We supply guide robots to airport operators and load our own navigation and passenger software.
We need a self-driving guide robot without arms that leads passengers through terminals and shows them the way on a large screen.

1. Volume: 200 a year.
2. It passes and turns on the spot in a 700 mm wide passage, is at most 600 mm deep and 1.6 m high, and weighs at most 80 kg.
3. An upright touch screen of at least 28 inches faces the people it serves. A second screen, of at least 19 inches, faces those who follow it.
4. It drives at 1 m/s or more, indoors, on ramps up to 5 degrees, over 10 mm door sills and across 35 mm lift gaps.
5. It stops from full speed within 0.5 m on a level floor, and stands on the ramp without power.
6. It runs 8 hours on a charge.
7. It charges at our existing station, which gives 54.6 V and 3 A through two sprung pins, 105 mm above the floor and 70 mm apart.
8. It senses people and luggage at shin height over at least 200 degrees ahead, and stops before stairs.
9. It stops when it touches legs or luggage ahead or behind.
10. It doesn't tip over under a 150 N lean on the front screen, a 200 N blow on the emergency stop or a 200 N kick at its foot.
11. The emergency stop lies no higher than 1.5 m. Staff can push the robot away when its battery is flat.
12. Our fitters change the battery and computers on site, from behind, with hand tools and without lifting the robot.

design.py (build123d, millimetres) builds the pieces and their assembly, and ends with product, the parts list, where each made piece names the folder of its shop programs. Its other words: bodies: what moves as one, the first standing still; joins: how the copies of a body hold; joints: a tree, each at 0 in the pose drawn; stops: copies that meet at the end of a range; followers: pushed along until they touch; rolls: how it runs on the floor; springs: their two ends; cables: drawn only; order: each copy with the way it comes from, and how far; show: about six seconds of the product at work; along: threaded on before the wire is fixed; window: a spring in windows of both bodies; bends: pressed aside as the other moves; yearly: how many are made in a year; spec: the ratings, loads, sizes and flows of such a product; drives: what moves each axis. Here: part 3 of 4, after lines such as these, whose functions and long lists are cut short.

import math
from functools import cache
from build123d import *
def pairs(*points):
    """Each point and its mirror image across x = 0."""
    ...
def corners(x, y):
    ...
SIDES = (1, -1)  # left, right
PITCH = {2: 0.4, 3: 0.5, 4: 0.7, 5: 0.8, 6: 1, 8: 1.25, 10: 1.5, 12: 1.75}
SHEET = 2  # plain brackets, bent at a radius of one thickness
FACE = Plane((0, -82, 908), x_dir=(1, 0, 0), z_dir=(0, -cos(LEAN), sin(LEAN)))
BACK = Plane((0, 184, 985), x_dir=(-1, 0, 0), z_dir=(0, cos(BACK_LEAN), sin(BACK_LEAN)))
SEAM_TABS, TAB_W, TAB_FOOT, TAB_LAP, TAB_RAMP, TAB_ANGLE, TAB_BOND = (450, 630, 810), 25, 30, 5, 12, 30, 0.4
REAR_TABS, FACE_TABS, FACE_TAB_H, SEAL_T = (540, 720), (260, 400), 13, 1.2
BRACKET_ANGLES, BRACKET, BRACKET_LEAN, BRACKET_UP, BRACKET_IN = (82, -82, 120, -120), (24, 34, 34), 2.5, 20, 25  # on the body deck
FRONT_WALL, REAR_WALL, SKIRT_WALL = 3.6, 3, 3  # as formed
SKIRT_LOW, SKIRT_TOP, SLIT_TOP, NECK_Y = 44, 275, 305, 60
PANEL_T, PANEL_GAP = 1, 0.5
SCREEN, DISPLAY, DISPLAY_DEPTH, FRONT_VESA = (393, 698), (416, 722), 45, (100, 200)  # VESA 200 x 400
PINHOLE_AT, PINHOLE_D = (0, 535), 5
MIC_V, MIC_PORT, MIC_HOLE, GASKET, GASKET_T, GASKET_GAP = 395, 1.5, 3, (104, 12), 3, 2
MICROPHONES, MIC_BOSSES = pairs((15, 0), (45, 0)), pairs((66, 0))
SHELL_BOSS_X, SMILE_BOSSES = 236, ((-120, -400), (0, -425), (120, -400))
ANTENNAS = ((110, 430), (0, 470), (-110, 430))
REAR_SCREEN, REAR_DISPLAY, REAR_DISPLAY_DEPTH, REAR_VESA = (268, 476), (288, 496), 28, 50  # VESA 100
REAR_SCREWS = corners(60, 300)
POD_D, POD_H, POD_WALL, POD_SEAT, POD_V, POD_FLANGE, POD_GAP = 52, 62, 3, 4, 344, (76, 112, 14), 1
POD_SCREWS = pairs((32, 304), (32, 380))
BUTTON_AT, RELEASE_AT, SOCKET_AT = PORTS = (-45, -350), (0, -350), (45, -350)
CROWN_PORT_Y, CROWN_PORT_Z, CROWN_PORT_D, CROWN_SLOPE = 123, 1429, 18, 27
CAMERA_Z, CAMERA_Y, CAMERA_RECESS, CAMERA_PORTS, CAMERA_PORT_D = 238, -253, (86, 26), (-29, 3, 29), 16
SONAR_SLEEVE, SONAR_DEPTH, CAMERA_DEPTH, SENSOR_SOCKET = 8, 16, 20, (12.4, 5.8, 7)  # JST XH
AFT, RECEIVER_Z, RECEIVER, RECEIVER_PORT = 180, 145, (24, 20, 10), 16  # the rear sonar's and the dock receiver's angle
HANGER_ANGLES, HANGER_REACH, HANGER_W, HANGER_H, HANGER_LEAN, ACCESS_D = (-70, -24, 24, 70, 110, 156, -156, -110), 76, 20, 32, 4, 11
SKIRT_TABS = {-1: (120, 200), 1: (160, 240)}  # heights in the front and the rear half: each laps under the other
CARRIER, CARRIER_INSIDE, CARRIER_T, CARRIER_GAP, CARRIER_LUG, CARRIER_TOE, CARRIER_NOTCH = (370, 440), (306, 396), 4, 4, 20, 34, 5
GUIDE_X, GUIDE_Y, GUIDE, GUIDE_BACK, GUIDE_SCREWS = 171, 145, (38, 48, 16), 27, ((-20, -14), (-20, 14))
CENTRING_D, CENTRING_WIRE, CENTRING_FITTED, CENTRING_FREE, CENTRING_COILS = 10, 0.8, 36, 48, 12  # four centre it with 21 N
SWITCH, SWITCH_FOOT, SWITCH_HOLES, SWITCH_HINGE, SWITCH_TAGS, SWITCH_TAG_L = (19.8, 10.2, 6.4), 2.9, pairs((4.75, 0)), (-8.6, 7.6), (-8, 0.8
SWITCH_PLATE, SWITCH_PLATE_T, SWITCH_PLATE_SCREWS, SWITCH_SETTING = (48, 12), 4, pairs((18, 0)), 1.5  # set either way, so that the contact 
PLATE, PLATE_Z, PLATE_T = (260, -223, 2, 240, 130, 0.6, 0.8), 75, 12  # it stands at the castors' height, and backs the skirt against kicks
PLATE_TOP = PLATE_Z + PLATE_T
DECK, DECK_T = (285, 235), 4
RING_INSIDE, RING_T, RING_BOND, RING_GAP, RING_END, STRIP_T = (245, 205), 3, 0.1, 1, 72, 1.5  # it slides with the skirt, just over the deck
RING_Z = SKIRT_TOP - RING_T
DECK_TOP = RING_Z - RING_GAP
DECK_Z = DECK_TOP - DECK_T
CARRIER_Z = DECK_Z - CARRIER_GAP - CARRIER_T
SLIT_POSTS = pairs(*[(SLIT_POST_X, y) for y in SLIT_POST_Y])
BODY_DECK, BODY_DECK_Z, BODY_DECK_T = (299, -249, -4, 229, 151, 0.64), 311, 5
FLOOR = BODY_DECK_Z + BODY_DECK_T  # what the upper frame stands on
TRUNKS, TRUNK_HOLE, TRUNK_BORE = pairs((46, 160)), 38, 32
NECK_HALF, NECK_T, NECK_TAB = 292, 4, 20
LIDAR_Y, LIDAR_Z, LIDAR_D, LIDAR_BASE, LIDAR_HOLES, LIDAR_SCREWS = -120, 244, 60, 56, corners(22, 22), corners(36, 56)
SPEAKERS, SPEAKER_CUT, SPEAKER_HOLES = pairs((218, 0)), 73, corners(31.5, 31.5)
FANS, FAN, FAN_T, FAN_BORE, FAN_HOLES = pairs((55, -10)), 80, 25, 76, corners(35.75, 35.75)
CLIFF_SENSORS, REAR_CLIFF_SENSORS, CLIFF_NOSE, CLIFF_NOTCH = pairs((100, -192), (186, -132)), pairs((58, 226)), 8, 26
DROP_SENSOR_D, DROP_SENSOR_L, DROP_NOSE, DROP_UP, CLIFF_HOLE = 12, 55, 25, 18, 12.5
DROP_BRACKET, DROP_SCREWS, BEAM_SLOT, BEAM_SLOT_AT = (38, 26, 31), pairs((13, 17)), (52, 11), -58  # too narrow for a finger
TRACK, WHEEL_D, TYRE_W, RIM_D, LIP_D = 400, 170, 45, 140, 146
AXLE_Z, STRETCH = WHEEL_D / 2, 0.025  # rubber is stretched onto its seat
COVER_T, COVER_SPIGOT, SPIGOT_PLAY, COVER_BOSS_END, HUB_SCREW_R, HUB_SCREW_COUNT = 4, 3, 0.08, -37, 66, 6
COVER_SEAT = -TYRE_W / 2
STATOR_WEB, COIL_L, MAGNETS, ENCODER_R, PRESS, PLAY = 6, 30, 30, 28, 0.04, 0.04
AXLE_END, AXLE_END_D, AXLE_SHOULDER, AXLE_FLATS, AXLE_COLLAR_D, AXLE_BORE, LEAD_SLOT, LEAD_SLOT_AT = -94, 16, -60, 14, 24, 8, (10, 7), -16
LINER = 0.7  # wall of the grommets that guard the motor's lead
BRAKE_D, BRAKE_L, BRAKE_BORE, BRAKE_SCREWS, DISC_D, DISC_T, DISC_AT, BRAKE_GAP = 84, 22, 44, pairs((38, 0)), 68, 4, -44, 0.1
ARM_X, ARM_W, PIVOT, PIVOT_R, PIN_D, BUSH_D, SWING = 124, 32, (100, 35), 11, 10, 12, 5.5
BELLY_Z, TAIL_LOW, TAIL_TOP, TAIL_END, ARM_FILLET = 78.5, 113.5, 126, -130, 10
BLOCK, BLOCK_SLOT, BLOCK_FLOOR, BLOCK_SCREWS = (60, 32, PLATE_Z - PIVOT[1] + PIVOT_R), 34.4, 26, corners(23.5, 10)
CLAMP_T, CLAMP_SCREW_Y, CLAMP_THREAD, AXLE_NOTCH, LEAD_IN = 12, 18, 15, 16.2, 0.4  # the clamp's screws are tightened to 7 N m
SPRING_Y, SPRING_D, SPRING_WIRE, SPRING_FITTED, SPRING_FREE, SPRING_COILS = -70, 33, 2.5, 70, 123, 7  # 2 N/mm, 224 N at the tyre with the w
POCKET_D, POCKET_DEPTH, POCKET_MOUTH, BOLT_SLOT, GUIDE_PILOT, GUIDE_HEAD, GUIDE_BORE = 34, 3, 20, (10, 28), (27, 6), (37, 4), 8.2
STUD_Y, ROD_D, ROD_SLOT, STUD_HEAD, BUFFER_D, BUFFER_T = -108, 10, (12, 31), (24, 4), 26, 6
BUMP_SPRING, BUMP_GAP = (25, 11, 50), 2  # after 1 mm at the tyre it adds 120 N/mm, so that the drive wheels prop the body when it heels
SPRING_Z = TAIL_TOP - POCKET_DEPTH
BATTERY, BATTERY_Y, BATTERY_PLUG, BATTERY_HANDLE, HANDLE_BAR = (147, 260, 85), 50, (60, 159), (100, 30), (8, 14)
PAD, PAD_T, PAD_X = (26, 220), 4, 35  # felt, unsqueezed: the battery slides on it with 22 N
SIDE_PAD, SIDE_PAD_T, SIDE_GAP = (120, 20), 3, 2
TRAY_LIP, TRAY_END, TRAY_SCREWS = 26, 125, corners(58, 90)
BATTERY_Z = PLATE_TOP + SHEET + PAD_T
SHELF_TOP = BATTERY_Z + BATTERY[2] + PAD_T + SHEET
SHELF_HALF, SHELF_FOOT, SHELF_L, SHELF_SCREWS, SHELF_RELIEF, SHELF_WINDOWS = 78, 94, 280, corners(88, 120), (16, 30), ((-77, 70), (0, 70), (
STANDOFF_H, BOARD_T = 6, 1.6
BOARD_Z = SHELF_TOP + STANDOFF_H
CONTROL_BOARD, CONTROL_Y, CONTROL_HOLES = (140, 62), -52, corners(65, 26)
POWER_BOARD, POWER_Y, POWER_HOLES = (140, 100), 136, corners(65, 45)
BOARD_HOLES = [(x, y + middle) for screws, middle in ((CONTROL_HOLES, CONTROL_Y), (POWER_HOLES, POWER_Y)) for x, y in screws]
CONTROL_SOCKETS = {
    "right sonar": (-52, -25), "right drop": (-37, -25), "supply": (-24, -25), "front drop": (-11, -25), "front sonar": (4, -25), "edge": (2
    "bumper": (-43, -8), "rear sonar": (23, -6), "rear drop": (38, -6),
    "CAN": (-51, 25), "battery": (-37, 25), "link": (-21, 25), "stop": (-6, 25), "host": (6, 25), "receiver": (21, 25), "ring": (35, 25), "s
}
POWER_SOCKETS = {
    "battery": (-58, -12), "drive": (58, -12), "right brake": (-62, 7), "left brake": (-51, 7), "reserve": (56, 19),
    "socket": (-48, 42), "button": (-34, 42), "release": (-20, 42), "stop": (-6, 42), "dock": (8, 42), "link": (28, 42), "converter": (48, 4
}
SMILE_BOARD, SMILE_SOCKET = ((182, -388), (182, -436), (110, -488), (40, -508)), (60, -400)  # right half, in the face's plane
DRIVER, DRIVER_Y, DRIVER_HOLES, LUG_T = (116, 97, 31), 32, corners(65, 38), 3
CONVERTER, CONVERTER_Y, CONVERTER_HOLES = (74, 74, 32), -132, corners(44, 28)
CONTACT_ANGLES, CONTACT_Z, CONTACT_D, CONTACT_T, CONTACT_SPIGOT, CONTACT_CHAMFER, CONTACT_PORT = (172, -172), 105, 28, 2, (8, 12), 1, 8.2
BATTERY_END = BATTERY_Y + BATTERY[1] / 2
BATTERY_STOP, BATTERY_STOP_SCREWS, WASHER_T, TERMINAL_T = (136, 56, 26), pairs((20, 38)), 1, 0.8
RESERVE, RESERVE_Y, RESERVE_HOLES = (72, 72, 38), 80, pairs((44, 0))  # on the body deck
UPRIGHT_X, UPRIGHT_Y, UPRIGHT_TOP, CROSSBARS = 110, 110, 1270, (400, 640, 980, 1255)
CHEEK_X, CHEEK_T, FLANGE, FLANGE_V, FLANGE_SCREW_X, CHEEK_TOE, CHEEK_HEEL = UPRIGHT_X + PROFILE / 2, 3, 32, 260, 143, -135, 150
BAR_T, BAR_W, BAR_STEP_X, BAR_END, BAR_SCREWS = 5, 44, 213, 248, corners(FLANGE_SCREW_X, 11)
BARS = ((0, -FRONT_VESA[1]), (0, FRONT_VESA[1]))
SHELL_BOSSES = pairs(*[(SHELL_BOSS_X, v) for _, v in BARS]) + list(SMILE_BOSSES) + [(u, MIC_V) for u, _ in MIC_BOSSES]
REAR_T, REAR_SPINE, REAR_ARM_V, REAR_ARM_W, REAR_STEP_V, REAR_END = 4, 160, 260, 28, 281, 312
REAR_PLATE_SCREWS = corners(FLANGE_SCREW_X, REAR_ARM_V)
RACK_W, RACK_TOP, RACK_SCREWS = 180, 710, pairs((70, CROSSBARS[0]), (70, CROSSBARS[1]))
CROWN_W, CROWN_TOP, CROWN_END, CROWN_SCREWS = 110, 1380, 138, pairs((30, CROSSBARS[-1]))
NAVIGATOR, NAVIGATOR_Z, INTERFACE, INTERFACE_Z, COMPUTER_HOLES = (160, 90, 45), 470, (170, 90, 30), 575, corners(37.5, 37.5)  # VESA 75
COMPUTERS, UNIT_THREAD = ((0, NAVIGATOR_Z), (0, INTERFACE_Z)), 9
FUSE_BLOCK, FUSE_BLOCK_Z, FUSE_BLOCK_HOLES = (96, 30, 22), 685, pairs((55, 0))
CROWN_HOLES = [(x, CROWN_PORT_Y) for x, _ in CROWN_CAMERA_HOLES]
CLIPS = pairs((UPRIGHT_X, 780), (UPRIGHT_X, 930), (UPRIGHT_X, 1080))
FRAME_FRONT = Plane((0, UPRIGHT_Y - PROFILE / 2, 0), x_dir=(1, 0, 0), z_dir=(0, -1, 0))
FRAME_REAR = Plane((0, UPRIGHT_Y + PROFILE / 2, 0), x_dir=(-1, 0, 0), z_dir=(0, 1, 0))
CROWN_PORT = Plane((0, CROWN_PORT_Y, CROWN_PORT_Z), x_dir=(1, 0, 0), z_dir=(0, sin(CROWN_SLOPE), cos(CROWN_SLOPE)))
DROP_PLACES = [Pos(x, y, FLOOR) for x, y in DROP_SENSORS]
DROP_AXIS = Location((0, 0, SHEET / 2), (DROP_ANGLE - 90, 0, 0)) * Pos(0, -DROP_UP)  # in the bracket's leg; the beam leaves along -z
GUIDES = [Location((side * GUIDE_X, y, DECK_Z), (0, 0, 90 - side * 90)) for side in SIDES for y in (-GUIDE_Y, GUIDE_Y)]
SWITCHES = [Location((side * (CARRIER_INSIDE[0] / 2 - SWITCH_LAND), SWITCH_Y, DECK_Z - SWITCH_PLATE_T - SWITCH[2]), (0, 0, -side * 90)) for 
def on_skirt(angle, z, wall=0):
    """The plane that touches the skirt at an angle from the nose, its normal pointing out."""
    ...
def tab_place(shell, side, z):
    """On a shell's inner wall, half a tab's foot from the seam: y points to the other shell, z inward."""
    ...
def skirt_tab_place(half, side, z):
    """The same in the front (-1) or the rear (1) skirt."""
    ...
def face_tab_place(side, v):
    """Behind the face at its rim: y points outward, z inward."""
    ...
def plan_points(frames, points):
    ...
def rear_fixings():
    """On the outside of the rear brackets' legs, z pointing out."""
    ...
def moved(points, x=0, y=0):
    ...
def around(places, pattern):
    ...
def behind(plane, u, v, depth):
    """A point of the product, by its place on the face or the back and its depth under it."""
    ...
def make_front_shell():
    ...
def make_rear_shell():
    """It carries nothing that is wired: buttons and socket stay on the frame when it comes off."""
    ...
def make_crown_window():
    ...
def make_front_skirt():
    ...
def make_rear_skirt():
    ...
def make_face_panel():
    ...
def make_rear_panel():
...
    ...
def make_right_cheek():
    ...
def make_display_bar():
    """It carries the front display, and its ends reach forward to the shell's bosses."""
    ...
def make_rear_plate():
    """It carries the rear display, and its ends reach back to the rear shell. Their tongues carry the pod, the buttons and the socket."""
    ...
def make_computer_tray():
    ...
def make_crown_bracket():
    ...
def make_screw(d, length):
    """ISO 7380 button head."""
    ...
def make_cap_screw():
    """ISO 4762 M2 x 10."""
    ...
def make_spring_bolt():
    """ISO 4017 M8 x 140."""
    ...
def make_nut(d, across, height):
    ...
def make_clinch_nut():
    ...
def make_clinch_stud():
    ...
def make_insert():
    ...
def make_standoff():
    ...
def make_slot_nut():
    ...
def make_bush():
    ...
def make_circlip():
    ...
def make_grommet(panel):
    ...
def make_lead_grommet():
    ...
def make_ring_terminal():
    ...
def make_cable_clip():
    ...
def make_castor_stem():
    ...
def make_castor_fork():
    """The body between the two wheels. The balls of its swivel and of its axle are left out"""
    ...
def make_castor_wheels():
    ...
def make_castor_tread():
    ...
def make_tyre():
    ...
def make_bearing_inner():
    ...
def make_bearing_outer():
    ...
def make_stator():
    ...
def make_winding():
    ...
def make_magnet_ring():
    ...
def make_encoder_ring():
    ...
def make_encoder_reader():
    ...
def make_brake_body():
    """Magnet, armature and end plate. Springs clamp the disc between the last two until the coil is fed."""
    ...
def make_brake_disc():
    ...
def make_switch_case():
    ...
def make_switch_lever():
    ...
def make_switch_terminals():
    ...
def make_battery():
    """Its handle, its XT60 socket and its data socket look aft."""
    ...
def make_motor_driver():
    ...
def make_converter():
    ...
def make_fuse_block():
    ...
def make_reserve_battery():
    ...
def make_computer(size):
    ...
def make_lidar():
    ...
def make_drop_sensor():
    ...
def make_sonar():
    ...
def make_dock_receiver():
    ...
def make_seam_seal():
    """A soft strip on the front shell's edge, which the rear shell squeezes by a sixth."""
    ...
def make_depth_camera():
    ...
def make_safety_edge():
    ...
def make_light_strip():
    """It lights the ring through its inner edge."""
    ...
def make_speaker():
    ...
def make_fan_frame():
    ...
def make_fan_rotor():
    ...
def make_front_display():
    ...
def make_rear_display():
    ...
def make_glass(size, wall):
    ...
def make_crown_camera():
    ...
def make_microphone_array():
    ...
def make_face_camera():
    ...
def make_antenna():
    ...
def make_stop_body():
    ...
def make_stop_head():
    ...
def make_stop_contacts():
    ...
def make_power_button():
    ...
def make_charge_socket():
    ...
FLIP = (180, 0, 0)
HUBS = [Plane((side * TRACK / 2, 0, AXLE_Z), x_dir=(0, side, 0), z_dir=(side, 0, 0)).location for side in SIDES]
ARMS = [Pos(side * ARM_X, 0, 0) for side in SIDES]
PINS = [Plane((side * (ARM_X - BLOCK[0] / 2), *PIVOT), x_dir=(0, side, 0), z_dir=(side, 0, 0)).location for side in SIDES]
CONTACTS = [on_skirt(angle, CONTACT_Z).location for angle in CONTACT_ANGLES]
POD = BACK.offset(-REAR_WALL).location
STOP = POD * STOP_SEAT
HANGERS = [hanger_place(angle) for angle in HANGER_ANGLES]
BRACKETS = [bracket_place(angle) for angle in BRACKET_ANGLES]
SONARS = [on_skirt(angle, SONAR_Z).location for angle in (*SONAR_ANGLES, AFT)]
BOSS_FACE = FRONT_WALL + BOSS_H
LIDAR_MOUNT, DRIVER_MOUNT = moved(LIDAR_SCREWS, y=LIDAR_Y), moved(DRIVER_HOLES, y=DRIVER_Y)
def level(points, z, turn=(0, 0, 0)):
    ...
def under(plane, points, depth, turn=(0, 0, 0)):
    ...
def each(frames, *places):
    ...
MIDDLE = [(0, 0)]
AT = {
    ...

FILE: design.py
    "Encoder ring": each(HUBS, Pos(0, 0, COVER_SEAT + COVER_SPIGOT)),
    "Encoder reader": each(HUBS, Pos(0, -ENCODER_R, -STATOR_WEB / 2)),
    "Tyre": HUBS,
    "Brake body": HUBS,
    "Brake disc": HUBS,
    "Brake screw, thread lock": each(HUBS, *level(BRAKE_SCREWS, AXLE_SHOULDER - ARM_W, FLIP)),
    # suspension
    "Swing arm": ARMS,
    "Pivot bush": each(ARMS, *[Location((side * ARM_W / 2, *PIVOT), (0, side * 90, 0)) for side in SIDES]),
    "Axle clamp": each(ARMS, Pos(0, 0, AXLE_Z - AXLE_FLATS / 2 - CLAMP_T)),
    "Clamp screw, thread lock": each(ARMS, *level([(0, -CLAMP_SCREW_Y), (0, CLAMP_SCREW_Y)], AXLE_Z - AXLE_FLATS / 2 - CLAMP_T, FLIP)),
    "Pivot block": each(ARMS, Location((0, PIVOT[0], PLATE_Z), FLIP)),
    "Block screw, thread lock": each(ARMS, *level(moved(BLOCK_SCREWS, y=PIVOT[0]), PLATE_TOP)),
    "Pivot pin": PINS,
    "Circlip": each(PINS, Pos(0, 0, BLOCK[0] + 0.35)),
    "Spring guide": each(ARMS, Pos(0, SPRING_Y, SPRING_Z + SPRING_FITTED)),
    "Spring bolt": each(ARMS, Pos(0, SPRING_Y, SPRING_Z + SPRING_FITTED + GUIDE_HEAD[1])),
    "Spring lock nut": each(ARMS, Pos(0, SPRING_Y, PLATE_TOP)),
    "Stop stud": each(ARMS, Pos(0, STUD_Y, PLATE_TOP)),
    "Stud screw, thread lock": each(ARMS, Location((0, STUD_Y, PLATE_Z), FLIP)),
    "Spring": each(ARMS, Pos(0, SPRING_Y, SPRING_Z)),
    "Buffer": each(ARMS, Pos(0, STUD_Y, PLATE_TOP)),
    "Bump spring": each(ARMS, Pos(0, STUD_Y, TAIL_TOP + BUMP_GAP)),
    # battery and base electrics
    "Battery tray": level([(0, BATTERY_Y)], PLATE_TOP),
    "Tray screw": level(moved(TRAY_SCREWS, y=BATTERY_Y), PLATE_TOP + SHEET),
    "Battery pad": [Pos(x, y, z) for z in (PLATE_TOP + SHEET, SHELF_TOP - SHEET - PAD_T) for x, y in pairs((PAD_X, BATTERY_Y))],
    "Side pad": [Location((0, BATTERY_Y - BATTERY[1] / 2 - SIDE_GAP, PLATE_TOP + TRAY_LIP - SIDE_PAD[1] / 2), (-90, 0, 0))]
    + [Location((side * (SHELF_HALF - SHEET / 2), BATTERY_Y, BATTERY_Z + 30), (0, -90 * side, 90)) for side in SIDES],
    "Battery": level([(0, BATTERY_Y)], BATTERY_Z),
    "Board shelf": level([(0, BATTERY_Y)], PLATE_TOP),
    "Shelf screw": level(moved(SHELF_SCREWS, y=BATTERY_Y), PLATE_TOP + SHEET),
    "Standoff": level(BOARD_HOLES, SHELF_TOP - SHEET),
    "Controller board": level([(0, CONTROL_Y)], BOARD_Z),
    "Power board": level([(0, POWER_Y)], BOARD_Z),
    "Board screw": level(BOARD_HOLES, BOARD_Z + BOARD_T),
    "Motor driver": level([(0, DRIVER_Y)], SHELF_TOP),
    "Driver stud": level(DRIVER_MOUNT, SHELF_TOP - SHEET),
    "Driver nut": level(DRIVER_MOUNT, SHELF_TOP + LUG_T),
    "Converter": level([(0, CONVERTER_Y)], PLATE_TOP),
    "Converter screw": level(moved(CONVERTER_HOLES, y=CONVERTER_Y), PLATE_TOP + LUG_T),
    "Battery stop": level([(0, BATTERY_END)], PLATE_TOP),
    "Battery stop screw": level(moved(BATTERY_STOP_SCREWS, y=BATTERY_END), PLATE_TOP + SHEET),
    "Charging contact": CONTACTS,
    "Ring terminal": each(CONTACTS, Location((0, 0, -CONTACT_SPIGOT[1]), (0, 180, 0))),
    "Terminal screw": each(CONTACTS, Location((0, 0, -CONTACT_SPIGOT[1] - TERMINAL_T), FLIP)),
    "Lidar": level([(0, LIDAR_Y)], LIDAR_Z),
    "Lidar screw": level(moved(LIDAR_HOLES, y=LIDAR_Y), LIDAR_Z - SHEET, FLIP),
    "Lidar bracket": level([(0, LIDAR_Y)], DECK_Z),
    "Bracket nut": level(LIDAR_MOUNT, DECK_Z - SHEET, FLIP),
    "Bracket screw": level(LIDAR_MOUNT, DECK_TOP),
    # skirt and slit
    "Skirt carrier": level(MIDDLE, CARRIER_Z),
    "Carrier guide": GUIDES,

    "Carrier screw, thread lock": each(GUIDES, *level(GUIDE_SCREWS, -GUIDE[2], FLIP)),
    "Centring spring": each(GUIDES, Location((0, CENTRING_FITTED / 2, -CARRIER_GAP - CARRIER_T / 2), (90, 0, 0))),
    "Bumper switch": SWITCHES,
    "Bumper switch lever": SWITCHES,
    "Bumper switch terminals": SWITCHES,
    "Switch plate": each(SWITCHES, Pos(0, 0, SWITCH[2])),
    "Switch plate screw": level(plan_points(SWITCHES, SWITCH_PLATE_SCREWS), DECK_TOP),
    "Switch screw": each(SWITCHES, *level(SWITCH_HOLES, 0, FLIP)),
    "Front skirt": [Location()],
    "Rear skirt": [Location()],
    "Skirt hanger": HANGERS,
    "Hanger insert": each(HANGERS, Pos(0, HANGER_REACH)),
    "Hanger screw": each(HANGERS, Pos(0, HANGER_REACH, CARRIER_T)),
    "Sonar bezel": SONARS,
    "Sonar": SONARS,
    "Dock receiver": [on_skirt(AFT, RECEIVER_Z).offset(-SKIRT_WALL - 0.15).location],
    "Depth camera": [Location((0, CAMERA_Y + SKIRT_WALL, CAMERA_Z), (90, 0, 0))],
    "Safety edge": level(MIDDLE, SKIRT_LOW),
    "Ring diffuser": level(MIDDLE, RING_Z),
    "Rear lip": level(MIDDLE, RING_Z),
    "Light strip": level(MIDDLE, RING_Z),
    "Neck wall": [Location((0, NECK_Y + NECK_T, DECK_TOP), (90, 0, 0))],
    # upper frame
    "Body deck": level(MIDDLE, BODY_DECK_Z),
    "Upper grommet": level(TRUNKS, BODY_DECK_Z),
    "Speaker": level(SPEAKERS, BODY_DECK_Z, FLIP),
    "Speaker screw": level(around(SPEAKERS, SPEAKER_HOLES), BODY_DECK_Z - 1, FLIP),
    "Fan frame": level(FANS, FLOOR),
    "Fan rotor": level(FANS, FLOOR),
    "Fan screw": level(around(FANS, FAN_HOLES), FLOOR + FAN_T),
    "Reserve battery": level([(0, RESERVE_Y)], FLOOR),
    "Reserve battery screw": level(moved(RESERVE_HOLES, y=RESERVE_Y), FLOOR + LUG_T),
    "Drop bracket": DROP_PLACES,
    "Drop bracket screw": each(DROP_PLACES, *level(DROP_SCREWS, SHEET)),
    "Drop sensor": each(DROP_PLACES, DROP_AXIS * Pos(0, 0, -DROP_NOSE)),
    "Drop sensor nut": each(DROP_PLACES, DROP_AXIS * Pos(0, 0, SHEET / 2), DROP_AXIS * Location((0, 0, -SHEET / 2), FLIP)),
    "Shell bracket": BRACKETS,
    "Shell bracket screw": each(BRACKETS, Pos(0, BRACKET_IN, SHEET)),
    "Shell bracket nut": each(rear_fixings(), Location((0, 0, -SHEET), FLIP)),
    "Upright": level(pairs((UPRIGHT_X, UPRIGHT_Y)), FLOOR),
    "Upright screw": level(pairs((UPRIGHT_X, UPRIGHT_Y)), BODY_DECK_Z, FLIP),
    "Crossbar": [Location((0, UPRIGHT_Y, z), (0, 90, 0)) for z in CROSSBARS],
    "Frame screw": [Location((side * (CHEEK_X + CHEEK_T), UPRIGHT_Y, z), (0, side * 90, 0)) for side in SIDES for z in CROSSBARS],
    "Left cheek": [Location()],
    "Right cheek": [Location()],
    "Cheek screw": level(SLIT_POSTS, FLOOR + CHEEK_T),
    "Cheek nut": under(BACK, REAR_PLATE_SCREWS, REAR_DISPLAY_DEPTH + REAR_T + CHEEK_T, FLIP),
    "Slot nut": under(FRAME_REAR, RACK_SCREWS, 0) + under(FRAME_FRONT, CROWN_SCREWS, 0),
    "Slot screw": under(FRAME_REAR, RACK_SCREWS, -SHEET) + under(FRAME_FRONT, CROWN_SCREWS, -SHEET),
    "Cable clip": under(FRAME_REAR, CLIPS, 0),
    "Computer tray": under(FRAME_REAR, MIDDLE, 0),
    "Navigation computer": under(FRAME_REAR, COMPUTERS[:1], -SHEET),
    "Interface computer": under(FRAME_REAR, COMPUTERS[1:], -SHEET),
    "Computer screw": under(FRAME_REAR, around(COMPUTERS, COMPUTER_HOLES), 0, FLIP),
    "Fuse block": under(FRAME_REAR, [(0, FUSE_BLOCK_Z)], -SHEET),
    "Fuse block nut": under(FRAME_REAR, moved(FUSE_BLOCK_HOLES, y=FUSE_BLOCK_Z), 0, FLIP),
    "Fuse block screw": under(FRAME_REAR, moved(FUSE_BLOCK_HOLES, y=FUSE_BLOCK_Z), -SHEET - LUG_T),
    "Crown bracket": [Location()],
    "Positioning camera": level([(0, CROWN_PORT_Y)], CROWN_TOP),
    "Crown screw": level(CROWN_HOLES, CROWN_TOP - SHEET, FLIP),
    # displays
    "Front display": under(FACE, MIDDLE, 0),
    "Front screen": under(FACE, MIDDLE, 0),
    "Display bar": under(FACE, BARS, DISPLAY_DEPTH),
    "Front display screw": under(FACE, corners(*FRONT_VESA), DISPLAY_DEPTH + BAR_T, FLIP),
    "Bar screw": under(FACE, around(BARS, BAR_SCREWS), DISPLAY_DEPTH + BAR_T + CHEEK_T, FLIP),
    "Rear display": under(BACK, MIDDLE, 0),
    "Rear screen": under(BACK, MIDDLE, 0),
    "Rear plate": under(BACK, MIDDLE, REAR_DISPLAY_DEPTH),
    "Rear display screw": under(BACK, corners(REAR_VESA, REAR_VESA), REAR_DISPLAY_DEPTH + REAR_T, FLIP),
    "Rear plate screw": under(BACK, REAR_PLATE_SCREWS, REAR_DISPLAY_DEPTH),
    "Rear plate nut": under(BACK, REAR_SCREWS + POD_SCREWS, REAR_WALL + REAR_T, FLIP),
    # shells
    "Front shell": [Location()],
    "Face panel": under(FACE, MIDDLE, PANEL_T),
    "Smile diffuser": under(FACE, MIDDLE, PANEL_T),
    "Shell boss": under(FACE, SHELL_BOSSES, FRONT_WALL, FLIP),
    "Seam tab": [tab_place(-1, side, z) for side in SIDES for z in SEAM_TABS]
    + [skirt_tab_place(half, side, z) for half, heights in SKIRT_TABS.items() for side in SIDES for z in heights],
    "Rear tab": [tab_place(1, side, z) for side in SIDES for z in REAR_TABS],
    "Face tab": [face_tab_place(side, v) for side in SIDES for v in FACE_TABS],
    "Seam seal": [Location()],
    "Boss insert": under(FACE, SHELL_BOSSES, BOSS_FACE, FLIP),
    "Front shell screw": under(FACE, SHELL_BOSSES[:4], BOSS_FACE + BAR_T, FLIP),
    "Smile board": under(FACE, MIDDLE, BOSS_FACE + BOARD_T),
    "Smile board screw": under(FACE, SMILE_BOSSES, BOSS_FACE + BOARD_T, FLIP),
    "Face camera": under(FACE, [PINHOLE_AT], FRONT_WALL),
    "Antenna": under(FACE, ANTENNAS, FRONT_WALL),
    "Microphone gasket": under(FACE, [(0, MIC_V)], FRONT_WALL + GASKET_T),
    "Microphone array": under(FACE, [(0, MIC_V)], BOSS_FACE),
    "Microphone screw": under(FACE, moved(MIC_BOSSES, y=MIC_V), BOSS_FACE + SHEET, FLIP),
    "Rear shell": [Location()],
    "Rear panel": under(BACK, MIDDLE, 0),
    "Crown window": under(CROWN_PORT, MIDDLE, REAR_WALL + 0.5),
    "Rear shell washer": under(BACK, REAR_SCREWS, 0) + each(rear_fixings(), Pos(0, 0, TAB_BOND + REAR_WALL)),
    "Rear shell screw": under(BACK, REAR_SCREWS, -WASHER_T) + each(rear_fixings(), Pos(0, 0, TAB_BOND + REAR_WALL + WASHER_T)),
    # on the rear plate
    "Stop pod": [POD],
    "Pod screw": under(BACK, POD_SCREWS, -PANEL_T),
    "Emergency stop body": [STOP],
    "Emergency stop head": [STOP],
    "Emergency stop nut": [STOP * Location((0, 0, -POD_SEAT), FLIP)],
    "Emergency stop contacts": [STOP],
    "Power button": under(BACK, [BUTTON_AT], REAR_WALL),
    "Power button nut": under(BACK, [BUTTON_AT], REAR_WALL + REAR_T, FLIP),
    "Release button": under(BACK, [RELEASE_AT], REAR_WALL),
    "Release button nut": under(BACK, [RELEASE_AT], REAR_WALL + REAR_T, FLIP),
    "Charge socket": under(BACK, [SOCKET_AT], REAR_WALL + REAR_T),
    "Charge socket nut": under(BACK, [SOCKET_AT], REAR_WALL),
}


def placed(name, piece):
    return [place * piece for place in AT[name]]


if __name__ == "__main__":
    assembly = Compound(children=[
        *placed("Base plate", make_base_plate()),  # Base plate
        *placed("Post", make_post()),  # Post
        *placed("Side rail", make_side_rail()),  # Side rail
        *placed("Post foot screw, thread lock", make_screw(6, 25)),  # Post foot screw, thread lock
        *placed("Post top screw", make_screw(6, 10)),  # Post top screw
        *placed("Lidar deck", make_lidar_deck()),  # Lidar deck
        *placed("Slit post", make_slit_post()),  # Slit post
        *placed("Slit post screw", make_screw(8, 20)),  # Slit post screw
        *placed("Lower grommet", make_grommet(DECK_T)),  # Lower grommet
        *placed("Castor stem", make_castor_stem()),  # Castor stem
        *placed("Castor fork", make_castor_fork()),  # Castor fork
        *placed("Castor wheels", make_castor_wheels()),  # Castor wheels
        *placed("Castor tread", make_castor_tread()),  # Castor tread
        *placed("Cliff sensor", make_drop_sensor()),  # Cliff sensor
        *placed("Cliff sensor nut", make_nut(12, 18, 6)),  # Cliff sensor nut
        *placed("Hub shell", make_hub_shell()),  # Hub shell
        *placed("Hub cover", make_hub_cover()),  # Hub cover
        *placed("Hub screw, thread lock", make_screw(4, 12)),  # Hub screw, thread lock
        *placed("Hub axle", make_hub_axle()),  # Hub axle
        *placed("Lead grommet", make_lead_grommet()),  # Lead grommet
        *placed("Lead sleeve", ring(AXLE_BORE, AXLE_BORE - 2 * LINER, 8)),  # Lead sleeve
        *placed("Motor stator", make_stator()),  # Motor stator
        *placed("Motor winding", make_winding()),  # Motor winding
        *placed("Motor magnet ring", make_magnet_ring()),  # Motor magnet ring
        *placed("Bearing inner ring", make_bearing_inner()),  # Bearing inner ring
        *placed("Bearing outer ring", make_bearing_outer()),  # Bearing outer ring
        *placed("Encoder ring", make_encoder_ring()),  # Encoder ring
        *placed("Encoder reader", make_encoder_reader()),  # Encoder reader
        *placed("Tyre", make_tyre()),  # Tyre
        *placed("Brake body", make_brake_body()),  # Brake body
        *placed("Brake disc", make_brake_disc()),  # Brake disc
        *placed("Brake screw, thread lock", make_screw(4, 40)),  # Brake screw, thread lock
        *placed("Swing arm", make_swing_arm()),  # Swing arm
        *placed("Pivot bush", make_bush()),  # Pivot bush
        *placed("Axle clamp", make_axle_clamp()),  # Axle clamp
        *placed("Clamp screw, thread lock", make_screw(6, 25)),  # Clamp screw, thread lock
        *placed("Pivot block", make_pivot_block()),  # Pivot block
        *placed("Block screw, thread lock", make_screw(6, 25)),  # Block screw, thread lock
        *placed("Pivot pin", make_pivot_pin()),  # Pivot pin
        *placed("Circlip", make_circlip()),  # Circlip
        *placed("Spring guide", make_spring_guide()),  # Spring guide
        *placed("Spring bolt", make_spring_bolt()),  # Spring bolt
        *placed("Spring lock nut", make_nut(8, 13, 6.8)),  # Spring lock nut
        *placed("Stop stud", make_stop_stud()),  # Stop stud
        *placed("Stud screw, thread lock", make_screw(6, 25)),  # Stud screw, thread lock
        *placed("Spring", make_spring()),  # Spring
        *placed("Buffer", make_buffer()),  # Buffer
        *placed("Bump spring", make_bump_spring()),  # Bump spring
        *placed("Battery tray", make_battery_tray()),  # Battery tray
        *placed("Tray screw", make_screw(4, 8)),  # Tray screw
        *placed("Battery pad", make_battery_pad()),  # Battery pad
        *placed("Side pad", make_side_pad()),  # Side pad
        *placed("Battery", make_battery()),  # Battery
        *placed("Board shelf", make_board_shelf()),  # Board shelf
        *placed("Shelf screw", make_screw(4, 8)),  # Shelf screw
        *placed("Standoff", make_standoff()),  # Standoff
        *placed("Controller board", make_controller_board()),  # Controller board
        *placed("Power board", make_power_board()),  # Power board
        *placed("Board screw", make_screw(3, 6)),  # Board screw
        *placed("Motor driver", make_motor_driver()),  # Motor driver
        *placed("Driver stud", make_clinch_stud()),  # Driver stud
        *placed("Driver nut", make_nut(4, 7, 3.2)),  # Driver nut
        *placed("Converter", make_converter()),  # Converter
        *placed("Converter screw", make_screw(4, 10)),  # Converter screw
        *placed("Battery stop", make_battery_stop()),  # Battery stop
        *placed("Battery stop screw", make_screw(4, 8)),  # Battery stop screw
        *placed("Charging contact", make_charging_contact()),  # Charging contact
        *placed("Ring terminal", make_ring_terminal()),  # Ring terminal
        *placed("Terminal screw", make_screw(4, 8)),  # Terminal screw
        *placed("Lidar", make_lidar()),  # Lidar
        *placed("Lidar screw", make_screw(3, 6)),  # Lidar screw
        *placed("Lidar bracket", make_lidar_bracket()),  # Lidar bracket
        *placed("Bracket nut", make_clinch_nut()),  # Bracket nut
        *placed("Bracket screw", make_screw(4, 10)),  # Bracket screw
        *placed("Skirt carrier", make_skirt_carrier()),  # Skirt carrier
        *placed("Carrier guide", make_carrier_guide()),  # Carrier guide
        *placed("Carrier screw, thread lock", make_screw(4, 20)),  # Carrier screw, thread lock
        *placed("Centring spring", make_centring_spring()),  # Centring spring
        *placed("Bumper switch", make_switch_case()),  # Bumper switch
        *placed("Bumper switch lever", make_switch_lever()),  # Bumper switch lever
        *placed("Bumper switch terminals", make_switch_terminals()),  # Bumper switch terminals
        *placed("Switch plate", make_switch_plate()),  # Switch plate
        *placed("Switch plate screw", make_screw(4, 8)),  # Switch plate screw
        *placed("Switch screw", make_cap_screw()),  # Switch screw
        *placed("Front skirt", make_front_skirt()),  # Front skirt
        *placed("Rear skirt", make_rear_skirt()),  # Rear skirt
        *placed("Skirt hanger", make_skirt_hanger()),  # Skirt hanger
        *placed("Hanger insert", make_insert()),  # Hanger insert
        *placed("Hanger screw", make_screw(4, 10)),  # Hanger screw
        *placed("Sonar bezel", make_sonar_bezel()),  # Sonar bezel
        *placed("Sonar", make_sonar()),  # Sonar
        *placed("Dock receiver", make_dock_receiver()),  # Dock receiver
        *placed("Depth camera", make_depth_camera()),  # Depth camera
        *placed("Safety edge", make_safety_edge()),  # Safety edge
        *placed("Ring diffuser", make_ring_diffuser()),  # Ring diffuser
        *placed("Rear lip", make_rear_lip()),  # Rear lip
        *placed("Light strip", make_light_strip()),  # Light strip
        *placed("Neck wall", make_neck_wall()),  # Neck wall
        *placed("Body deck", make_body_deck()),  # Body deck
        *placed("Upper grommet", make_grommet(BODY_DECK_T)),  # Upper grommet
        *placed("Speaker", make_speaker()),  # Speaker
        *placed("Speaker screw", make_screw(3, 6)),  # Speaker screw
        *placed("Fan frame", make_fan_frame()),  # Fan frame
        *placed("Fan rotor", make_fan_rotor()),  # Fan rotor
        *placed("Fan screw", make_screw(4, 30)),  # Fan screw
        *placed("Reserve battery", make_reserve_battery()),  # Reserve battery
        *placed("Reserve battery screw", make_screw(4, 8)),  # Reserve battery screw
        *placed("Drop bracket", make_drop_bracket()),  # Drop bracket
        *placed("Drop bracket screw", make_screw(4, 8)),  # Drop bracket screw
        *placed("Drop sensor", make_drop_sensor()),  # Drop sensor
        *placed("Drop sensor nut", make_nut(12, 18, 6)),  # Drop sensor nut
        *placed("Shell bracket", make_shell_bracket()),  # Shell bracket
        *placed("Shell bracket screw", make_screw(4, 8)),  # Shell bracket screw
        *placed("Shell bracket nut", make_clinch_nut()),  # Shell bracket nut
        *placed("Upright", make_upright()),  # Upright
        *placed("Upright screw", make_screw(8, 20)),  # Upright screw
        *placed("Crossbar", make_crossbar()),  # Crossbar
        *placed("Frame screw", make_screw(8, 50)),  # Frame screw
        *placed("Left cheek", make_left_cheek()),  # Left cheek
        *placed("Right cheek", make_right_cheek()),  # Right cheek
        *placed("Cheek screw", make_screw(8, 20)),  # Cheek screw
        *placed("Cheek nut", make_clinch_nut()),  # Cheek nut
        *placed("Slot nut", make_slot_nut()),  # Slot nut
        *placed("Slot screw", make_screw(6, 10)),  # Slot screw
        *placed("Cable clip", make_cable_clip()),  # Cable clip
        *placed("Computer tray", make_computer_tray()),  # Computer tray
        *placed("Navigation computer", make_computer(NAVIGATOR)),  # Navigation computer
        *placed("Interface computer", make_computer(INTERFACE)),  # Interface computer
        *placed("Computer screw", make_screw(4, 8)),  # Computer screw
        *placed("Fuse block", make_fuse_block()),  # Fuse block
        *placed("Fuse block nut", make_clinch_nut()),  # Fuse block nut
        *placed("Fuse block screw", make_screw(4, 8)),  # Fuse block screw
        *placed("Crown bracket", make_crown_bracket()),  # Crown bracket
        *placed("Positioning camera", make_crown_camera()),  # Positioning camera
        *placed("Crown screw", make_screw(3, 6)),  # Crown screw
        *placed("Front display", make_front_display()),  # Front display
        *placed("Front screen", make_glass(SCREEN, FRONT_WALL)),  # Front screen
        *placed("Display bar", make_display_bar()),  # Display bar
        *placed("Front display screw", make_screw(6, 12)),  # Front display screw
        *placed("Bar screw", make_screw(4, 8)),  # Bar screw
        *placed("Rear display", make_rear_display()),  # Rear display
        *placed("Rear screen", make_glass(REAR_SCREEN, REAR_WALL)),  # Rear screen
        *placed("Rear plate", make_rear_plate()),  # Rear plate
        *placed("Rear display screw", make_screw(4, 10)),  # Rear display screw
        *placed("Rear plate screw", make_screw(4, 10)),  # Rear plate screw
        *placed("Rear plate nut", make_clinch_nut()),  # Rear plate nut
        *placed("Front shell", make_front_shell()),  # Front shell
        *placed("Face panel", make_face_panel()),  # Face panel
        *placed("Smile diffuser", make_smile_diffuser()),  # Smile diffuser
        *placed("Shell boss", make_shell_boss()),  # Shell boss
        *placed("Seam tab", make_seam_tab()),  # Seam tab
        *placed("Rear tab", make_rear_tab()),  # Rear tab
        *placed("Face tab", make_face_tab()),  # Face tab
        *placed("Seam seal", make_seam_seal()),  # Seam seal
        *placed("Boss insert", make_insert()),  # Boss insert
        *placed("Front shell screw", make_screw(4, 12)),  # Front shell screw
        *placed("Smile board", make_smile_board()),  # Smile board
        *placed("Smile board screw", make_screw(4, 8)),  # Smile board screw
        *placed("Face camera", make_face_camera()),  # Face camera
        *placed("Antenna", make_antenna()),  # Antenna
        *placed("Microphone gasket", make_microphone_gasket()),  # Microphone gasket
        *placed("Microphone array", make_microphone_array()),  # Microphone array
        *placed("Microphone screw", make_screw(4, 8)),  # Microphone screw
        *placed("Rear shell", make_rear_shell()),  # Rear shell
        *placed("Rear panel", make_rear_panel()),  # Rear panel
        *placed("Crown window", make_crown_window()),  # Crown window
        *placed("Rear shell washer", ring(12, 4.3, WASHER_T)),  # Rear shell washer
        *placed("Rear shell screw", make_screw(4, 12)),  # Rear shell screw
        *placed("Stop pod", make_stop_pod()),  # Stop pod
        *placed("Pod screw", make_screw(4, 10)),  # Pod screw
        *placed("Emergency stop body", make_stop_body()),  # Emergency stop body
        *placed("Emergency stop head", make_stop_head()),  # Emergency stop head
        *placed("Emergency stop nut", ring(29, 22, 6)),  # Emergency stop nut
        *placed("Emergency stop contacts", make_stop_contacts()),  # Emergency stop contacts
        *placed("Power button", make_power_button()),  # Power button
        *placed("Power button nut", make_nut(16, 18, 3)),  # Power button nut
        *placed("Release button", make_power_button()),  # Release button
        *placed("Release button nut", make_nut(16, 18, 3)),  # Release button nut
        *placed("Charge socket", make_charge_socket()),  # Charge socket
        *placed("Charge socket nut", make_nut(16, 18, 2)),  # Charge socket nut
    ])


# ---------------------------------------------------------------- helpers for the product's lists


def copies(*names):
    return [f"{name}-{k + 1}" for name in names for k in range(len(AT[name]))]


def share(k, *names, of=2):
    """The copies that belong to the left (0) or the right (1) side, or to the k-th of several alike."""
    return [copy for name in names for size in [len(AT[name]) // of] for copy in copies(name)[k * size:(k + 1) * size]]


def put(what, way=None, travel=0):
    step = {"put": copies(what) if what in list(AT) else [what] if isinstance(what, str) else what}
    return step | {"from": list(way), "travel": travel} if travel else step


def group(name, *steps):
    return {"group": name, "steps": list(steps)}


def joined(how, first, second):
    """Copy by copy; where the second list is shorter, each of its copies takes an equal share of the first."""
    first, second = (copies(item) if isinstance(item, str) else item for item in (first, second))
    return [[copy, second[k * len(second) // len(first)], how] for k, copy in enumerate(first)]


def made(name, material, finish):
    return {name: {"folder": name.lower().replace(" ", "_"), "material": material, "finish": finish}}


def bought(name, sold_as, finish, grams, material="plastic", **more):
    return {name: {"bought": sold_as, "finish": finish, "grams": grams, "material": material, **more}}


def standard(size, *names):
    return {name: {"bought": size} for name in names}


def tapped_in(d, points, z=0):
    return [{"male": False, "d": d, "pitch": PITCH[d], "from": [x, y, z], "to": [x, y, z + UNIT_THREAD]} for x, y in points]


def one_thread(male, d, pitch, start, end):
    return [{"male": male, "d": d, "pitch": pitch, "from": [0, 0, start], "to": [0, 0, end]}]


def lead(d, *corners, finish="black rubber", on=None, runs=2):
    """A cable along straight runs with bends of 3.3 diameters. Its first runs may lie on a moving body."""
    points = [Vector(corner) for corner in corners]
    ways = [(b - a).normalized() for a, b in zip(points, points[1:])]
    through = [(points[0], ways[0])]
    for corner, before, after in zip(points[1:], ways, ways[1:]):
        reach = 3.3 * d * math.tan(math.radians(before.get_angle(after) / 2))
        through += [(corner - before * reach, before), (corner + after * reach, after)]
    through.append((points[-1], ways[-1]))
    return {"d": d, "finish": finish, "through": [[on if on and k <= 2 * runs else "chassis", [round(c, 2) for c in point], [round(c, 4) for c in way]] for k, (point, way) in enumerate(through)]}


def along(frame, *points):
    return [tuple((frame * Pos(*point)).position) for point in points]


def from_board(sockets, middle, name, z, aside):
    """Up from a socket of a board on the shelf. aside: where two leads share its plug."""
    x, y = sockets[name]
    return [(x + aside, middle + y, BOARD_Z + BOARD_T), (x + aside, middle + y, z)]


def from_controller(name, z=228, aside=0):
    return from_board(CONTROL_SOCKETS, CONTROL_Y, name, z, aside)


def from_power(name, z, aside=0):
    return from_board(POWER_SOCKETS, POWER_Y, name, z, aside)


def trunk(side, lane, low, high):
    """Up through both decks."""
    x, y = side * TRUNKS[0][0] + lane[0], TRUNKS[0][1] + lane[1]
    return [(x, y, low), (x, y, high)]


def riser(side, k, low, high):
    """Up through the clips of an upright, and round to the front of the top crossbar."""
    clip, inner, turn, y = side * (UPRIGHT_X - 8 + 5.4 * k), side * (68 + 6 * k), 1125 + 14 * k, UPRIGHT_Y + 24
    return [(clip, y, low), (clip, y, turn), (inner, y, turn), (inner, 85, turn), (inner, 85, high)]


def base_cables():
    driver, converter, battery, (x, z) = SHELF_TOP + DRIVER[2], PLATE_TOP + CONVERTER[2], BATTERY_END + 1, BATTERY_PLUG
    leads = [
        lead(7, *from_power("battery", 239), (-112, 124, 239), (-112, 124, z), (-112, 210, z), (-x, 210, z), (-x, battery, z), finish="red rubber"),
        lead(3, *from_controller("battery", 222), (-37, 74, 222), (76, 74, 222), (84, 110, 184), (84, 200, z), (x, 200, z), (x, battery, z)),
        lead(7, *from_power("drive", 241), (50, 56, 241), (50, 56, driver), finish="red rubber"),
        lead(3, *from_controller("CAN", 232), (-50, -2, 232), (-50, -2, driver)),
        lead(3.5, *from_controller("link", 229), (-21, 100, 229), *from_power("link", 229)[::-1]),
        lead(4, *from_power("converter", 220), (89, 178, 220), (89, 178, 137), (83, 100, 137), (83, -104, 137), (30, -104, 137), (30, -104, converter), finish="red rubber"),
        lead(3, *from_controller("supply"), (-24, -124, 228), (-24, -124, converter)),
        lead(3, (-32, -130, converter), (-32, -130, 151), (-68, -120, 151), (-68, -120, 255), (-LIDAR_BASE / 2, LIDAR_Y, 255)),
    ]
    common, closed = ([along(switch, *[(tag, -SWITCH_FOOT - reach, SWITCH[2] / 2) for reach in (SWITCH_TAG_L, 20)]) for switch in SWITCHES] for tag in SWITCH_TAGS[::2])
    leads += [
        lead(1.5, *common[0], *common[1][::-1]),
        lead(1.5, *closed[0], (100, -44, 260), *from_controller("bumper", 257, 1.2)[::-1]),
        lead(1.5, *closed[1], (-112, 20, 256), (-100, -44, 257), *from_controller("bumper", 257, -1.2)[::-1]),
    ]
    for side, name in zip(SIDES, ("left", "right")):
        slot, coil = side * (TRACK / 2 + LEAD_SLOT_AT + 2), side * (TRACK / 2 + AXLE_SHOULDER + 6)
        leads += [
            lead(4.5, (slot, 0, AXLE_Z + 38), (slot, 0, AXLE_Z - 1), (side * 90, 0, AXLE_Z - 1), (side * 90, 0, 145), (side * 116, -35, 191), (side * 104, 20, 236), (side * 50, 20, 236), (side * 50, 20, driver), on=name + " arm"),
            lead(2.5, (coil, 0, AXLE_Z + BRAKE_D / 2), (coil, 0, 166), (side * 125, 50, 156), (side * 125, 90, 214), (side * 92, 143, 214), *from_power(name + " brake", 214)[::-1], on=name + " arm", runs=1),
        ]
    return leads


def cliff_cables():
    """Two sensors share each plug, with their outputs in series."""
    leads, top = [], PLATE_Z - CLIFF_NOSE + DROP_SENSOR_L
    for k, (side, name, lane) in enumerate(zip(SIDES, ("left", "right"), (241.5, 253))):
        front, flank, rear = (CLIFF_SENSORS + REAR_CLIFF_SENSORS)[k::2]
        leads += [
            lead(2.5, (*front, top), (*front, 234), *from_controller(name + " drop", 234, -1.5 * side)[::-1]),
            lead(2.5, (*flank, top), (*flank, 234), *from_controller(name + " drop", 234, 1.5 * side)[::-1]),
            lead(2.5, (*rear, top), (*rear, 140), (side * 102, 196, 140), (side * 102, 56, 140), (side * 102, 56, lane), *from_controller("rear drop", lane, 1.5 * side)[::-1]),
        ]
    return leads

def skirt_cables():
    """Each hangs in a loop: the skirt slides, and comes away far enough for a hand to pull the plugs."""
    plugs = [along(sonar, *[(0, 0, -SONAR_DEPTH - SENSOR_SOCKET[2] - reach) for reach in (0, 13)]) for sonar in SONARS]
    eye = along(AT["Dock receiver"][0], *[(0, 0, -RECEIVER[2] - SENSOR_SOCKET[2] - reach) for reach in (0, 11)])
    strip = [(RING_INSIDE[0] - STRIP_T / 2, RING_END + reach, RING_Z + RING_T / 2) for reach in (0, 20)]
    leads = [
        lead(2.5, (20, -222.6, SKIRT_LOW), (20, -227, 62), (20, -232, 150), (20, -208, 150), (20, -208, 106), (20, -184, 106), (20, -184, 228), *from_controller("edge")[::-1], on="bumper"),
        lead(3, *plugs[3], (0, plugs[3][1][1], 252), (-72, 208, 252), (-72, 208, 228), (-12, 200, 228), (8, 150, 235), (23, 60, 235), *from_controller("rear sonar", 235)[::-1], on="bumper", runs=1),
        lead(3, *eye, (74, 224, 160), (74, 212, 226), (20, 200, 234), (17, 60, 229), *from_controller("receiver", 229)[::-1], on="bumper", runs=1),
        lead(3, *strip, (200, 150, 292), (120, 150, 292), (90, 200, 292), (46, 200, 292), *trunk(1, (0, 11), 292, 253), (22, 171, 253), (22, 100, 253), *from_controller("ring", 253)[::-1], on="bumper", runs=1),
    ]
    for name, (plug, (x, y, z)) in zip(("right", "front", "left"), plugs):
        lane = CONTROL_SOCKETS[name + " sonar"][0]
        leads.append(lead(3, plug, (x, y, z), (x, y, 131), (lane, -160, 131), (lane, -160, 228), *from_controller(name + " sonar")[::-1], on="bumper", runs=1))
    for side, terminal in zip(SIDES, AT["Ring terminal"]):
        tag, (x, y, z) = along(terminal, (0, 16, 2), (0, 95, 2))
        loop = [(x, y, z), (x, 217, z), (x, 217, 170), (x, 197, 170), (x, 197, 218)]
        leads.append(lead(2.5, tag, *loop, *from_power("dock", 218, 2 * side)[::-1], finish="red rubber" if side > 0 else "black rubber", on="bumper", runs=1))
    camera = CAMERA_Y + SKIRT_WALL + CAMERA_DEPTH
    loop = [(32, camera, CAMERA_Z), (32, -212, CAMERA_Z), (32, -212, 165), (71, -192, 165), (71, -192, 247), (71, 60, 247)]
    return [*leads, lead(4, *loop, *trunk(1, (2, -1), 247, NAVIGATOR_Z - NAVIGATOR[1] / 2), on="bumper", runs=1)]


def body_cables():
    converter, rack, port = PLATE_TOP + CONVERTER[2], UPRIGHT_Y + 24, REAR_WALL + 24
    stop = {side: along(STOP, (-86 * side, 68, -42), (-5 * side, 68, -42), (-5 * side, 19, -42)) for side in SIDES}
    fuse_low, fuse_top = FUSE_BLOCK_Z - FUSE_BLOCK[1] / 2, FUSE_BLOCK_Z + FUSE_BLOCK[1] / 2
    nav_low, nav_top, nav_side = NAVIGATOR_Z - NAVIGATOR[1] / 2, NAVIGATOR_Z + NAVIGATOR[1] / 2, NAVIGATOR[0] / 2
    pc_top, pc_side = INTERFACE_Z + INTERFACE[1] / 2, INTERFACE[0] / 2
    tail = {side: along(place * DROP_AXIS, *[(0, 0, DROP_SENSOR_L - DROP_NOSE + reach) for reach in (16, 0)]) for side, place in zip(SIDES, DROP_PLACES)}
    leads = [
        lead(5, (-30, -104, converter), (-30, -104, 137), (-83, -104, 137), (-83, 167, 137), (-92, 167, 232), *trunk(-1, (-8, 7), 232, 370), (-100, 145, 370), (-100, 145, FUSE_BLOCK_Z), (-FUSE_BLOCK[0] / 2, 140, FUSE_BLOCK_Z), finish="red rubber"),
        lead(3, *from_controller("stop", 241), (-6, 100, 241), *trunk(1, (7, 9), 241, 345), *riser(1, 3, 345, 1312), *stop[1]),
        lead(3, *from_power("stop", 217), *trunk(-1, (0, -3), 245, 345), *riser(-1, 3, 345, 1312), *stop[-1]),
        lead(3, *from_power("button", 231), *trunk(-1, (8, 8), 255, 385), (-22, 180, 410), (-22, 180, 545), (-BUTTON_AT[0], 190, 590), behind(BACK, BUTTON_AT[0], BUTTON_AT[1] - 7, port)),
        lead(3.5, *from_power("release", 223), *trunk(-1, (11, 1), 255, 372), (0, 192, 400), behind(BACK, RELEASE_AT[0], RELEASE_AT[1] - 7, port)),
        lead(4, *from_power("socket", 220), *trunk(-1, (0, 11), 255, 385), (-SOCKET_AT[0], 197, 410), behind(BACK, SOCKET_AT[0], SOCKET_AT[1] - 2, REAR_WALL + REAR_T + 11), finish="red rubber"),
        lead(3.5, *from_controller("host", 247), (6, 100, 247), *trunk(1, (-5, 3), 247, nav_low)),
        lead(4, (LIDAR_BASE / 2, LIDAR_Y, 254), (62, LIDAR_Y, 254), (62, 60, 254), *trunk(1, (2, -11), 254, nav_low), finish="blue rubber"),
        lead(3, *from_controller("smile", 247), *trunk(1, (-6, -10), 247, 362), (30, -110, 362), behind(FACE, *SMILE_SOCKET, 60), behind(FACE, *SMILE_SOCKET, BOSS_FACE + BOARD_T)),
        lead(2.5, *from_controller("front drop", 247, 1.5), (-10, 60, 247), *trunk(-1, (7, -9), 247, 367), (78, 75, 367), (100, 40, 392), (190, 0, 392), *tail[1]),
        lead(2.5, *from_controller("front drop", 247, -1.5), (-37, 60, 247), *trunk(-1, (-5, -10), 247, 334), (-78, 134, 334), (-78, 75, 350), (-100, 40, 392), (-190, 0, 392), *tail[-1]),
        lead(3.5, (-30, 140, fuse_low), (-30, 140, pc_top)),
        lead(3.5, (-18, 140, fuse_low), (-18, 140, 645), (-18, 165, 645), (-18, 165, nav_top)),
        lead(4, (nav_side, 150, 485), (108, 150, 485), (108, 150, 545), (pc_side, 150, 545), finish="blue rubber"),
        lead(4, (-30, 140, fuse_top), (-30, 140, 760), behind(FACE, -30, -100, 90), behind(FACE, -30, -100, DISPLAY_DEPTH)),
        lead(6, (68, 145, pc_top), (68, 145, 760), behind(FACE, 68, -100, 90), behind(FACE, 68, -100, DISPLAY_DEPTH)),
        lead(4, (-42, 140, fuse_low), (-42, 140, 648), (-98, 196, 648), behind(BACK, 98, -REAR_DISPLAY[1] / 2, 14)),
        lead(5, (79, 146, pc_top), (79, 146, 650), (98, 196, 650), behind(BACK, -98, -REAR_DISPLAY[1] / 2, 14)),
        lead(2.5, (pc_side, rack, 605), *riser(1, 0, 605, 1300), behind(FACE, 0, 480, 12), behind(FACE, 0, PINHOLE_AT[1] - 16.5, FRONT_WALL + 1.4)),
        lead(3, (pc_side, rack, 590), *riser(1, 1, 590, 1235), behind(FACE, 50, MIC_V, 34), behind(FACE, 50, MIC_V, BOSS_FACE + SHEET)),
        lead(3, (nav_side, rack, 500), *riser(1, 2, 500, 1340), (68, CROWN_PORT_Y, 1362), (68, CROWN_PORT_Y, CROWN_TOP + 9), (13, CROWN_PORT_Y, CROWN_TOP + 9)),
    ]
    for k, (u, v) in enumerate(ANTENNAS):
        leads.append(lead(1.2, (-pc_side, rack, 605 - 15 * k), *riser(-1, k, 605 - 15 * k, 1285 + 5 * k), behind(FACE, u, v - 18, 16), behind(FACE, u, v - 5, FRONT_WALL + 1), finish="grey rubber"))
    for side, colour in zip(SIDES, ("red", "black")):
        plug, (x, y, z) = from_power("reserve", 336 + 3 * side, 1.25 * side)
        leads.append(lead(1.5, plug, (x, y, z), (x, 100, z), (RESERVE[0] / 2, 100, z), finish=colour + " rubber"))
    for side, speaker, fan in zip(SIDES, SPEAKERS, FANS):
        leads += [
            lead(2.5, (side * 6, 140, fuse_low), (side * 6, 140, 655), (side * 6, 176, 655), (side * 6, 176, 372), (side * 6, 70, 372), (fan[0], 70, 372), (fan[0], 55, FLOOR + FAN_T - 2), (fan[0], fan[1] + FAN / 2, FLOOR + FAN_T - 2)),
            lead(3, (side * pc_side, 150, 565), (side * 114, 150, 565), (side * 114, 178, 565), (side * 114, 178, 380), (side * 190, 140, 345), (side * 190, 70, 338), (speaker[0], 52, BODY_DECK_Z + 21), (speaker[0], speaker[1] + 33, BODY_DECK_Z + 21)),
        ]
    return leads


ABOVE, BELOW, AHEAD, ASTERN = (0, 0, 1), (0, 0, -1), (0, -1, 0), (0, 1, 0)
FACE_OUT, FACE_IN, BACK_OUT, BACK_IN = (tuple(way) for way in (FACE.z_dir, -FACE.z_dir, BACK.z_dir, -BACK.z_dir))
STOP_UP, STOP_DOWN, POD_MOUTH = Plane(STOP).z_dir, -Plane(STOP).z_dir, Plane(STOP).y_dir
SHELL_TAB_COPIES, SKIRT_TAB_COPIES = copies("Seam tab")[:2 * len(SEAM_TABS)], copies("Seam tab")[2 * len(SEAM_TABS):]


def drive_steps(k):
    """A hub motor with its brake, and its swing arm in the pivot block."""
    name, out, inward = ("left", "right")[k], (SIDES[k], 0, 0), (-SIDES[k], 0, 0)
    inner, outer, bush = (share(k, piece) for piece in ("Bearing inner ring", "Bearing outer ring", "Pivot bush"))
    return [
        group(
            f"{name} stator", put(share(k, "Hub axle")), put(share(k, "Lead grommet"), ABOVE, 10), put(share(k, "Lead sleeve"), inward, 15),
            put(share(k, "Motor stator", "Motor winding"), out, 60), put(share(k, "Encoder reader"), inward, 80),
        ),
        group(f"{name} cover", put(share(k, "Hub cover")), put([inner[1], outer[1]], out, 30), put(share(k, "Encoder ring"), out, 20)),
        group(
            f"{name} hub", put(share(k, "Hub shell")), put([inner[0], outer[0]], inward, 70), put(share(k, "Motor magnet ring"), inward, 50), put(share(k, "Tyre"), inward, 60),
            put(f"@{name} stator", inward, 70), put(f"@{name} cover", inward, 70), put(share(k, "Hub screw, thread lock"), inward, 70), put(share(k, "Brake body", "Brake disc"), inward, 70),
        ),
        group(
            f"{name} drive", put(share(k, "Swing arm")), put(bush[:1], (1, 0, 0), 20), put(bush[1:], (-1, 0, 0), 20),
            put(share(k, "Pivot block"), ASTERN, 50), put(share(k, "Pivot pin"), inward, 80), put(share(k, "Circlip"), out, 20),
            put(f"@{name} hub", BELOW, 130), put(share(k, "Axle clamp"), BELOW, 90), put(share(k, "Clamp screw, thread lock"), BELOW, 100), put(share(k, "Brake screw, thread lock"), inward, 60),
        ),
        group(f"{name} stud", put(share(k, "Stop stud")), put(share(k, "Bump spring"), BELOW, 100)),
        put(share(k, "Buffer"), ABOVE, 100), put(f"@{name} drive", out, 200), put(share(k, "Block screw, thread lock"), ABOVE, 140),
        put(f"@{name} stud", ABOVE, 140), put(share(k, "Stud screw, thread lock"), BELOW, 100),
        put(share(k, "Spring lock nut"), inward, 60), put(share(k, "Spring"), ABOVE, 100), put(share(k, "Spring guide"), ABOVE, 40), put(share(k, "Spring bolt"), ABOVE, 160),
    ]


def skirt_steps(k):
    name = ("Front skirt", "Rear skirt")[k]
    steps, sonars = [put(name)], list(zip(copies("Sonar bezel"), copies("Sonar"), SONARS))
    for hanger, insert in zip(share(k, "Skirt hanger"), share(k, "Hanger insert")):
        steps += [put(hanger, ABOVE, 60), put(insert, ABOVE, 30)]
    for bezel, sonar, place in sonars[3:] if k else sonars[:3]:
        steps += [put(bezel, tuple(Plane(place).z_dir), 40), put(sonar, tuple(-Plane(place).z_dir), 30)]
    steps += [put(SKIRT_TAB_COPIES[4 * k:][:2], (-1, 0, 0), 20), put(SKIRT_TAB_COPIES[4 * k:][2:4], (1, 0, 0), 20)]
    if k:
        steps += [put("Dock receiver", -Plane(AT["Dock receiver"][0]).z_dir, 30), put("Rear lip", ABOVE, 20)]
        for n, out in enumerate(Plane(place).z_dir for place in CONTACTS):
            steps += [put(share(n, "Charging contact"), out, 30), put(share(n, "Ring terminal"), -out, 30), put(share(n, "Terminal screw"), -out, 30)]
    else:
        steps += [put("Depth camera", ASTERN, 30), put("Safety edge", BELOW, 20), put("Ring diffuser", ABOVE, 20), put("Light strip", ABOVE, 20)]
    return [group(name.lower(), *steps), put("@" + name.lower(), (AHEAD, ASTERN)[k], 330)]


def deck_steps():
    """The lidar deck, with the skirt's carrier and its switches under it."""
    switches = [put(share(k, "Bumper switch", "Bumper switch lever", "Bumper switch terminals"), BELOW, 20) for k in range(2)]
    return [
        group("lidar", put("Lidar bracket"), put("Bracket nut", BELOW, 40), put("Lidar", ABOVE, 40), put("Lidar screw", BELOW, 20)),
        group("carrier", put("Skirt carrier"), *[put(share(k, "Carrier guide"), (-side, 0, 0), 40) for k, side in enumerate(SIDES)], put("Centring spring", ABOVE, 20)),
        group(
            "deck", put("Lidar deck"), put("Lower grommet", ABOVE, 20), put("Slit post", ABOVE, 50), put("Slit post screw", BELOW, 60),
            put("@carrier", BELOW, 30), put("Carrier screw, thread lock", BELOW, 30), put("Switch plate", BELOW, 20), put("Switch plate screw", ABOVE, 60),
            *switches, put("Switch screw", BELOW, 30),
            put("@lidar", BELOW, 60), put("Bracket screw", ABOVE, 60),
        ),
        put("@deck", ABOVE, 60), put("Post top screw", ABOVE, 70),
    ]


def drop_steps(k):
    aft, (rear_nut, front_nut) = Plane(AT["Drop sensor"][k]).z_dir, share(k, "Drop sensor nut")
    name = ("left", "right")[k] + " drop sensor"
    return [
        group(name, put(share(k, "Drop sensor")), put(rear_nut, aft, 40), put(share(k, "Drop bracket"), -aft, 60), put(front_nut, -aft, 40)),
        put("@" + name, ABOVE, 60),
    ]
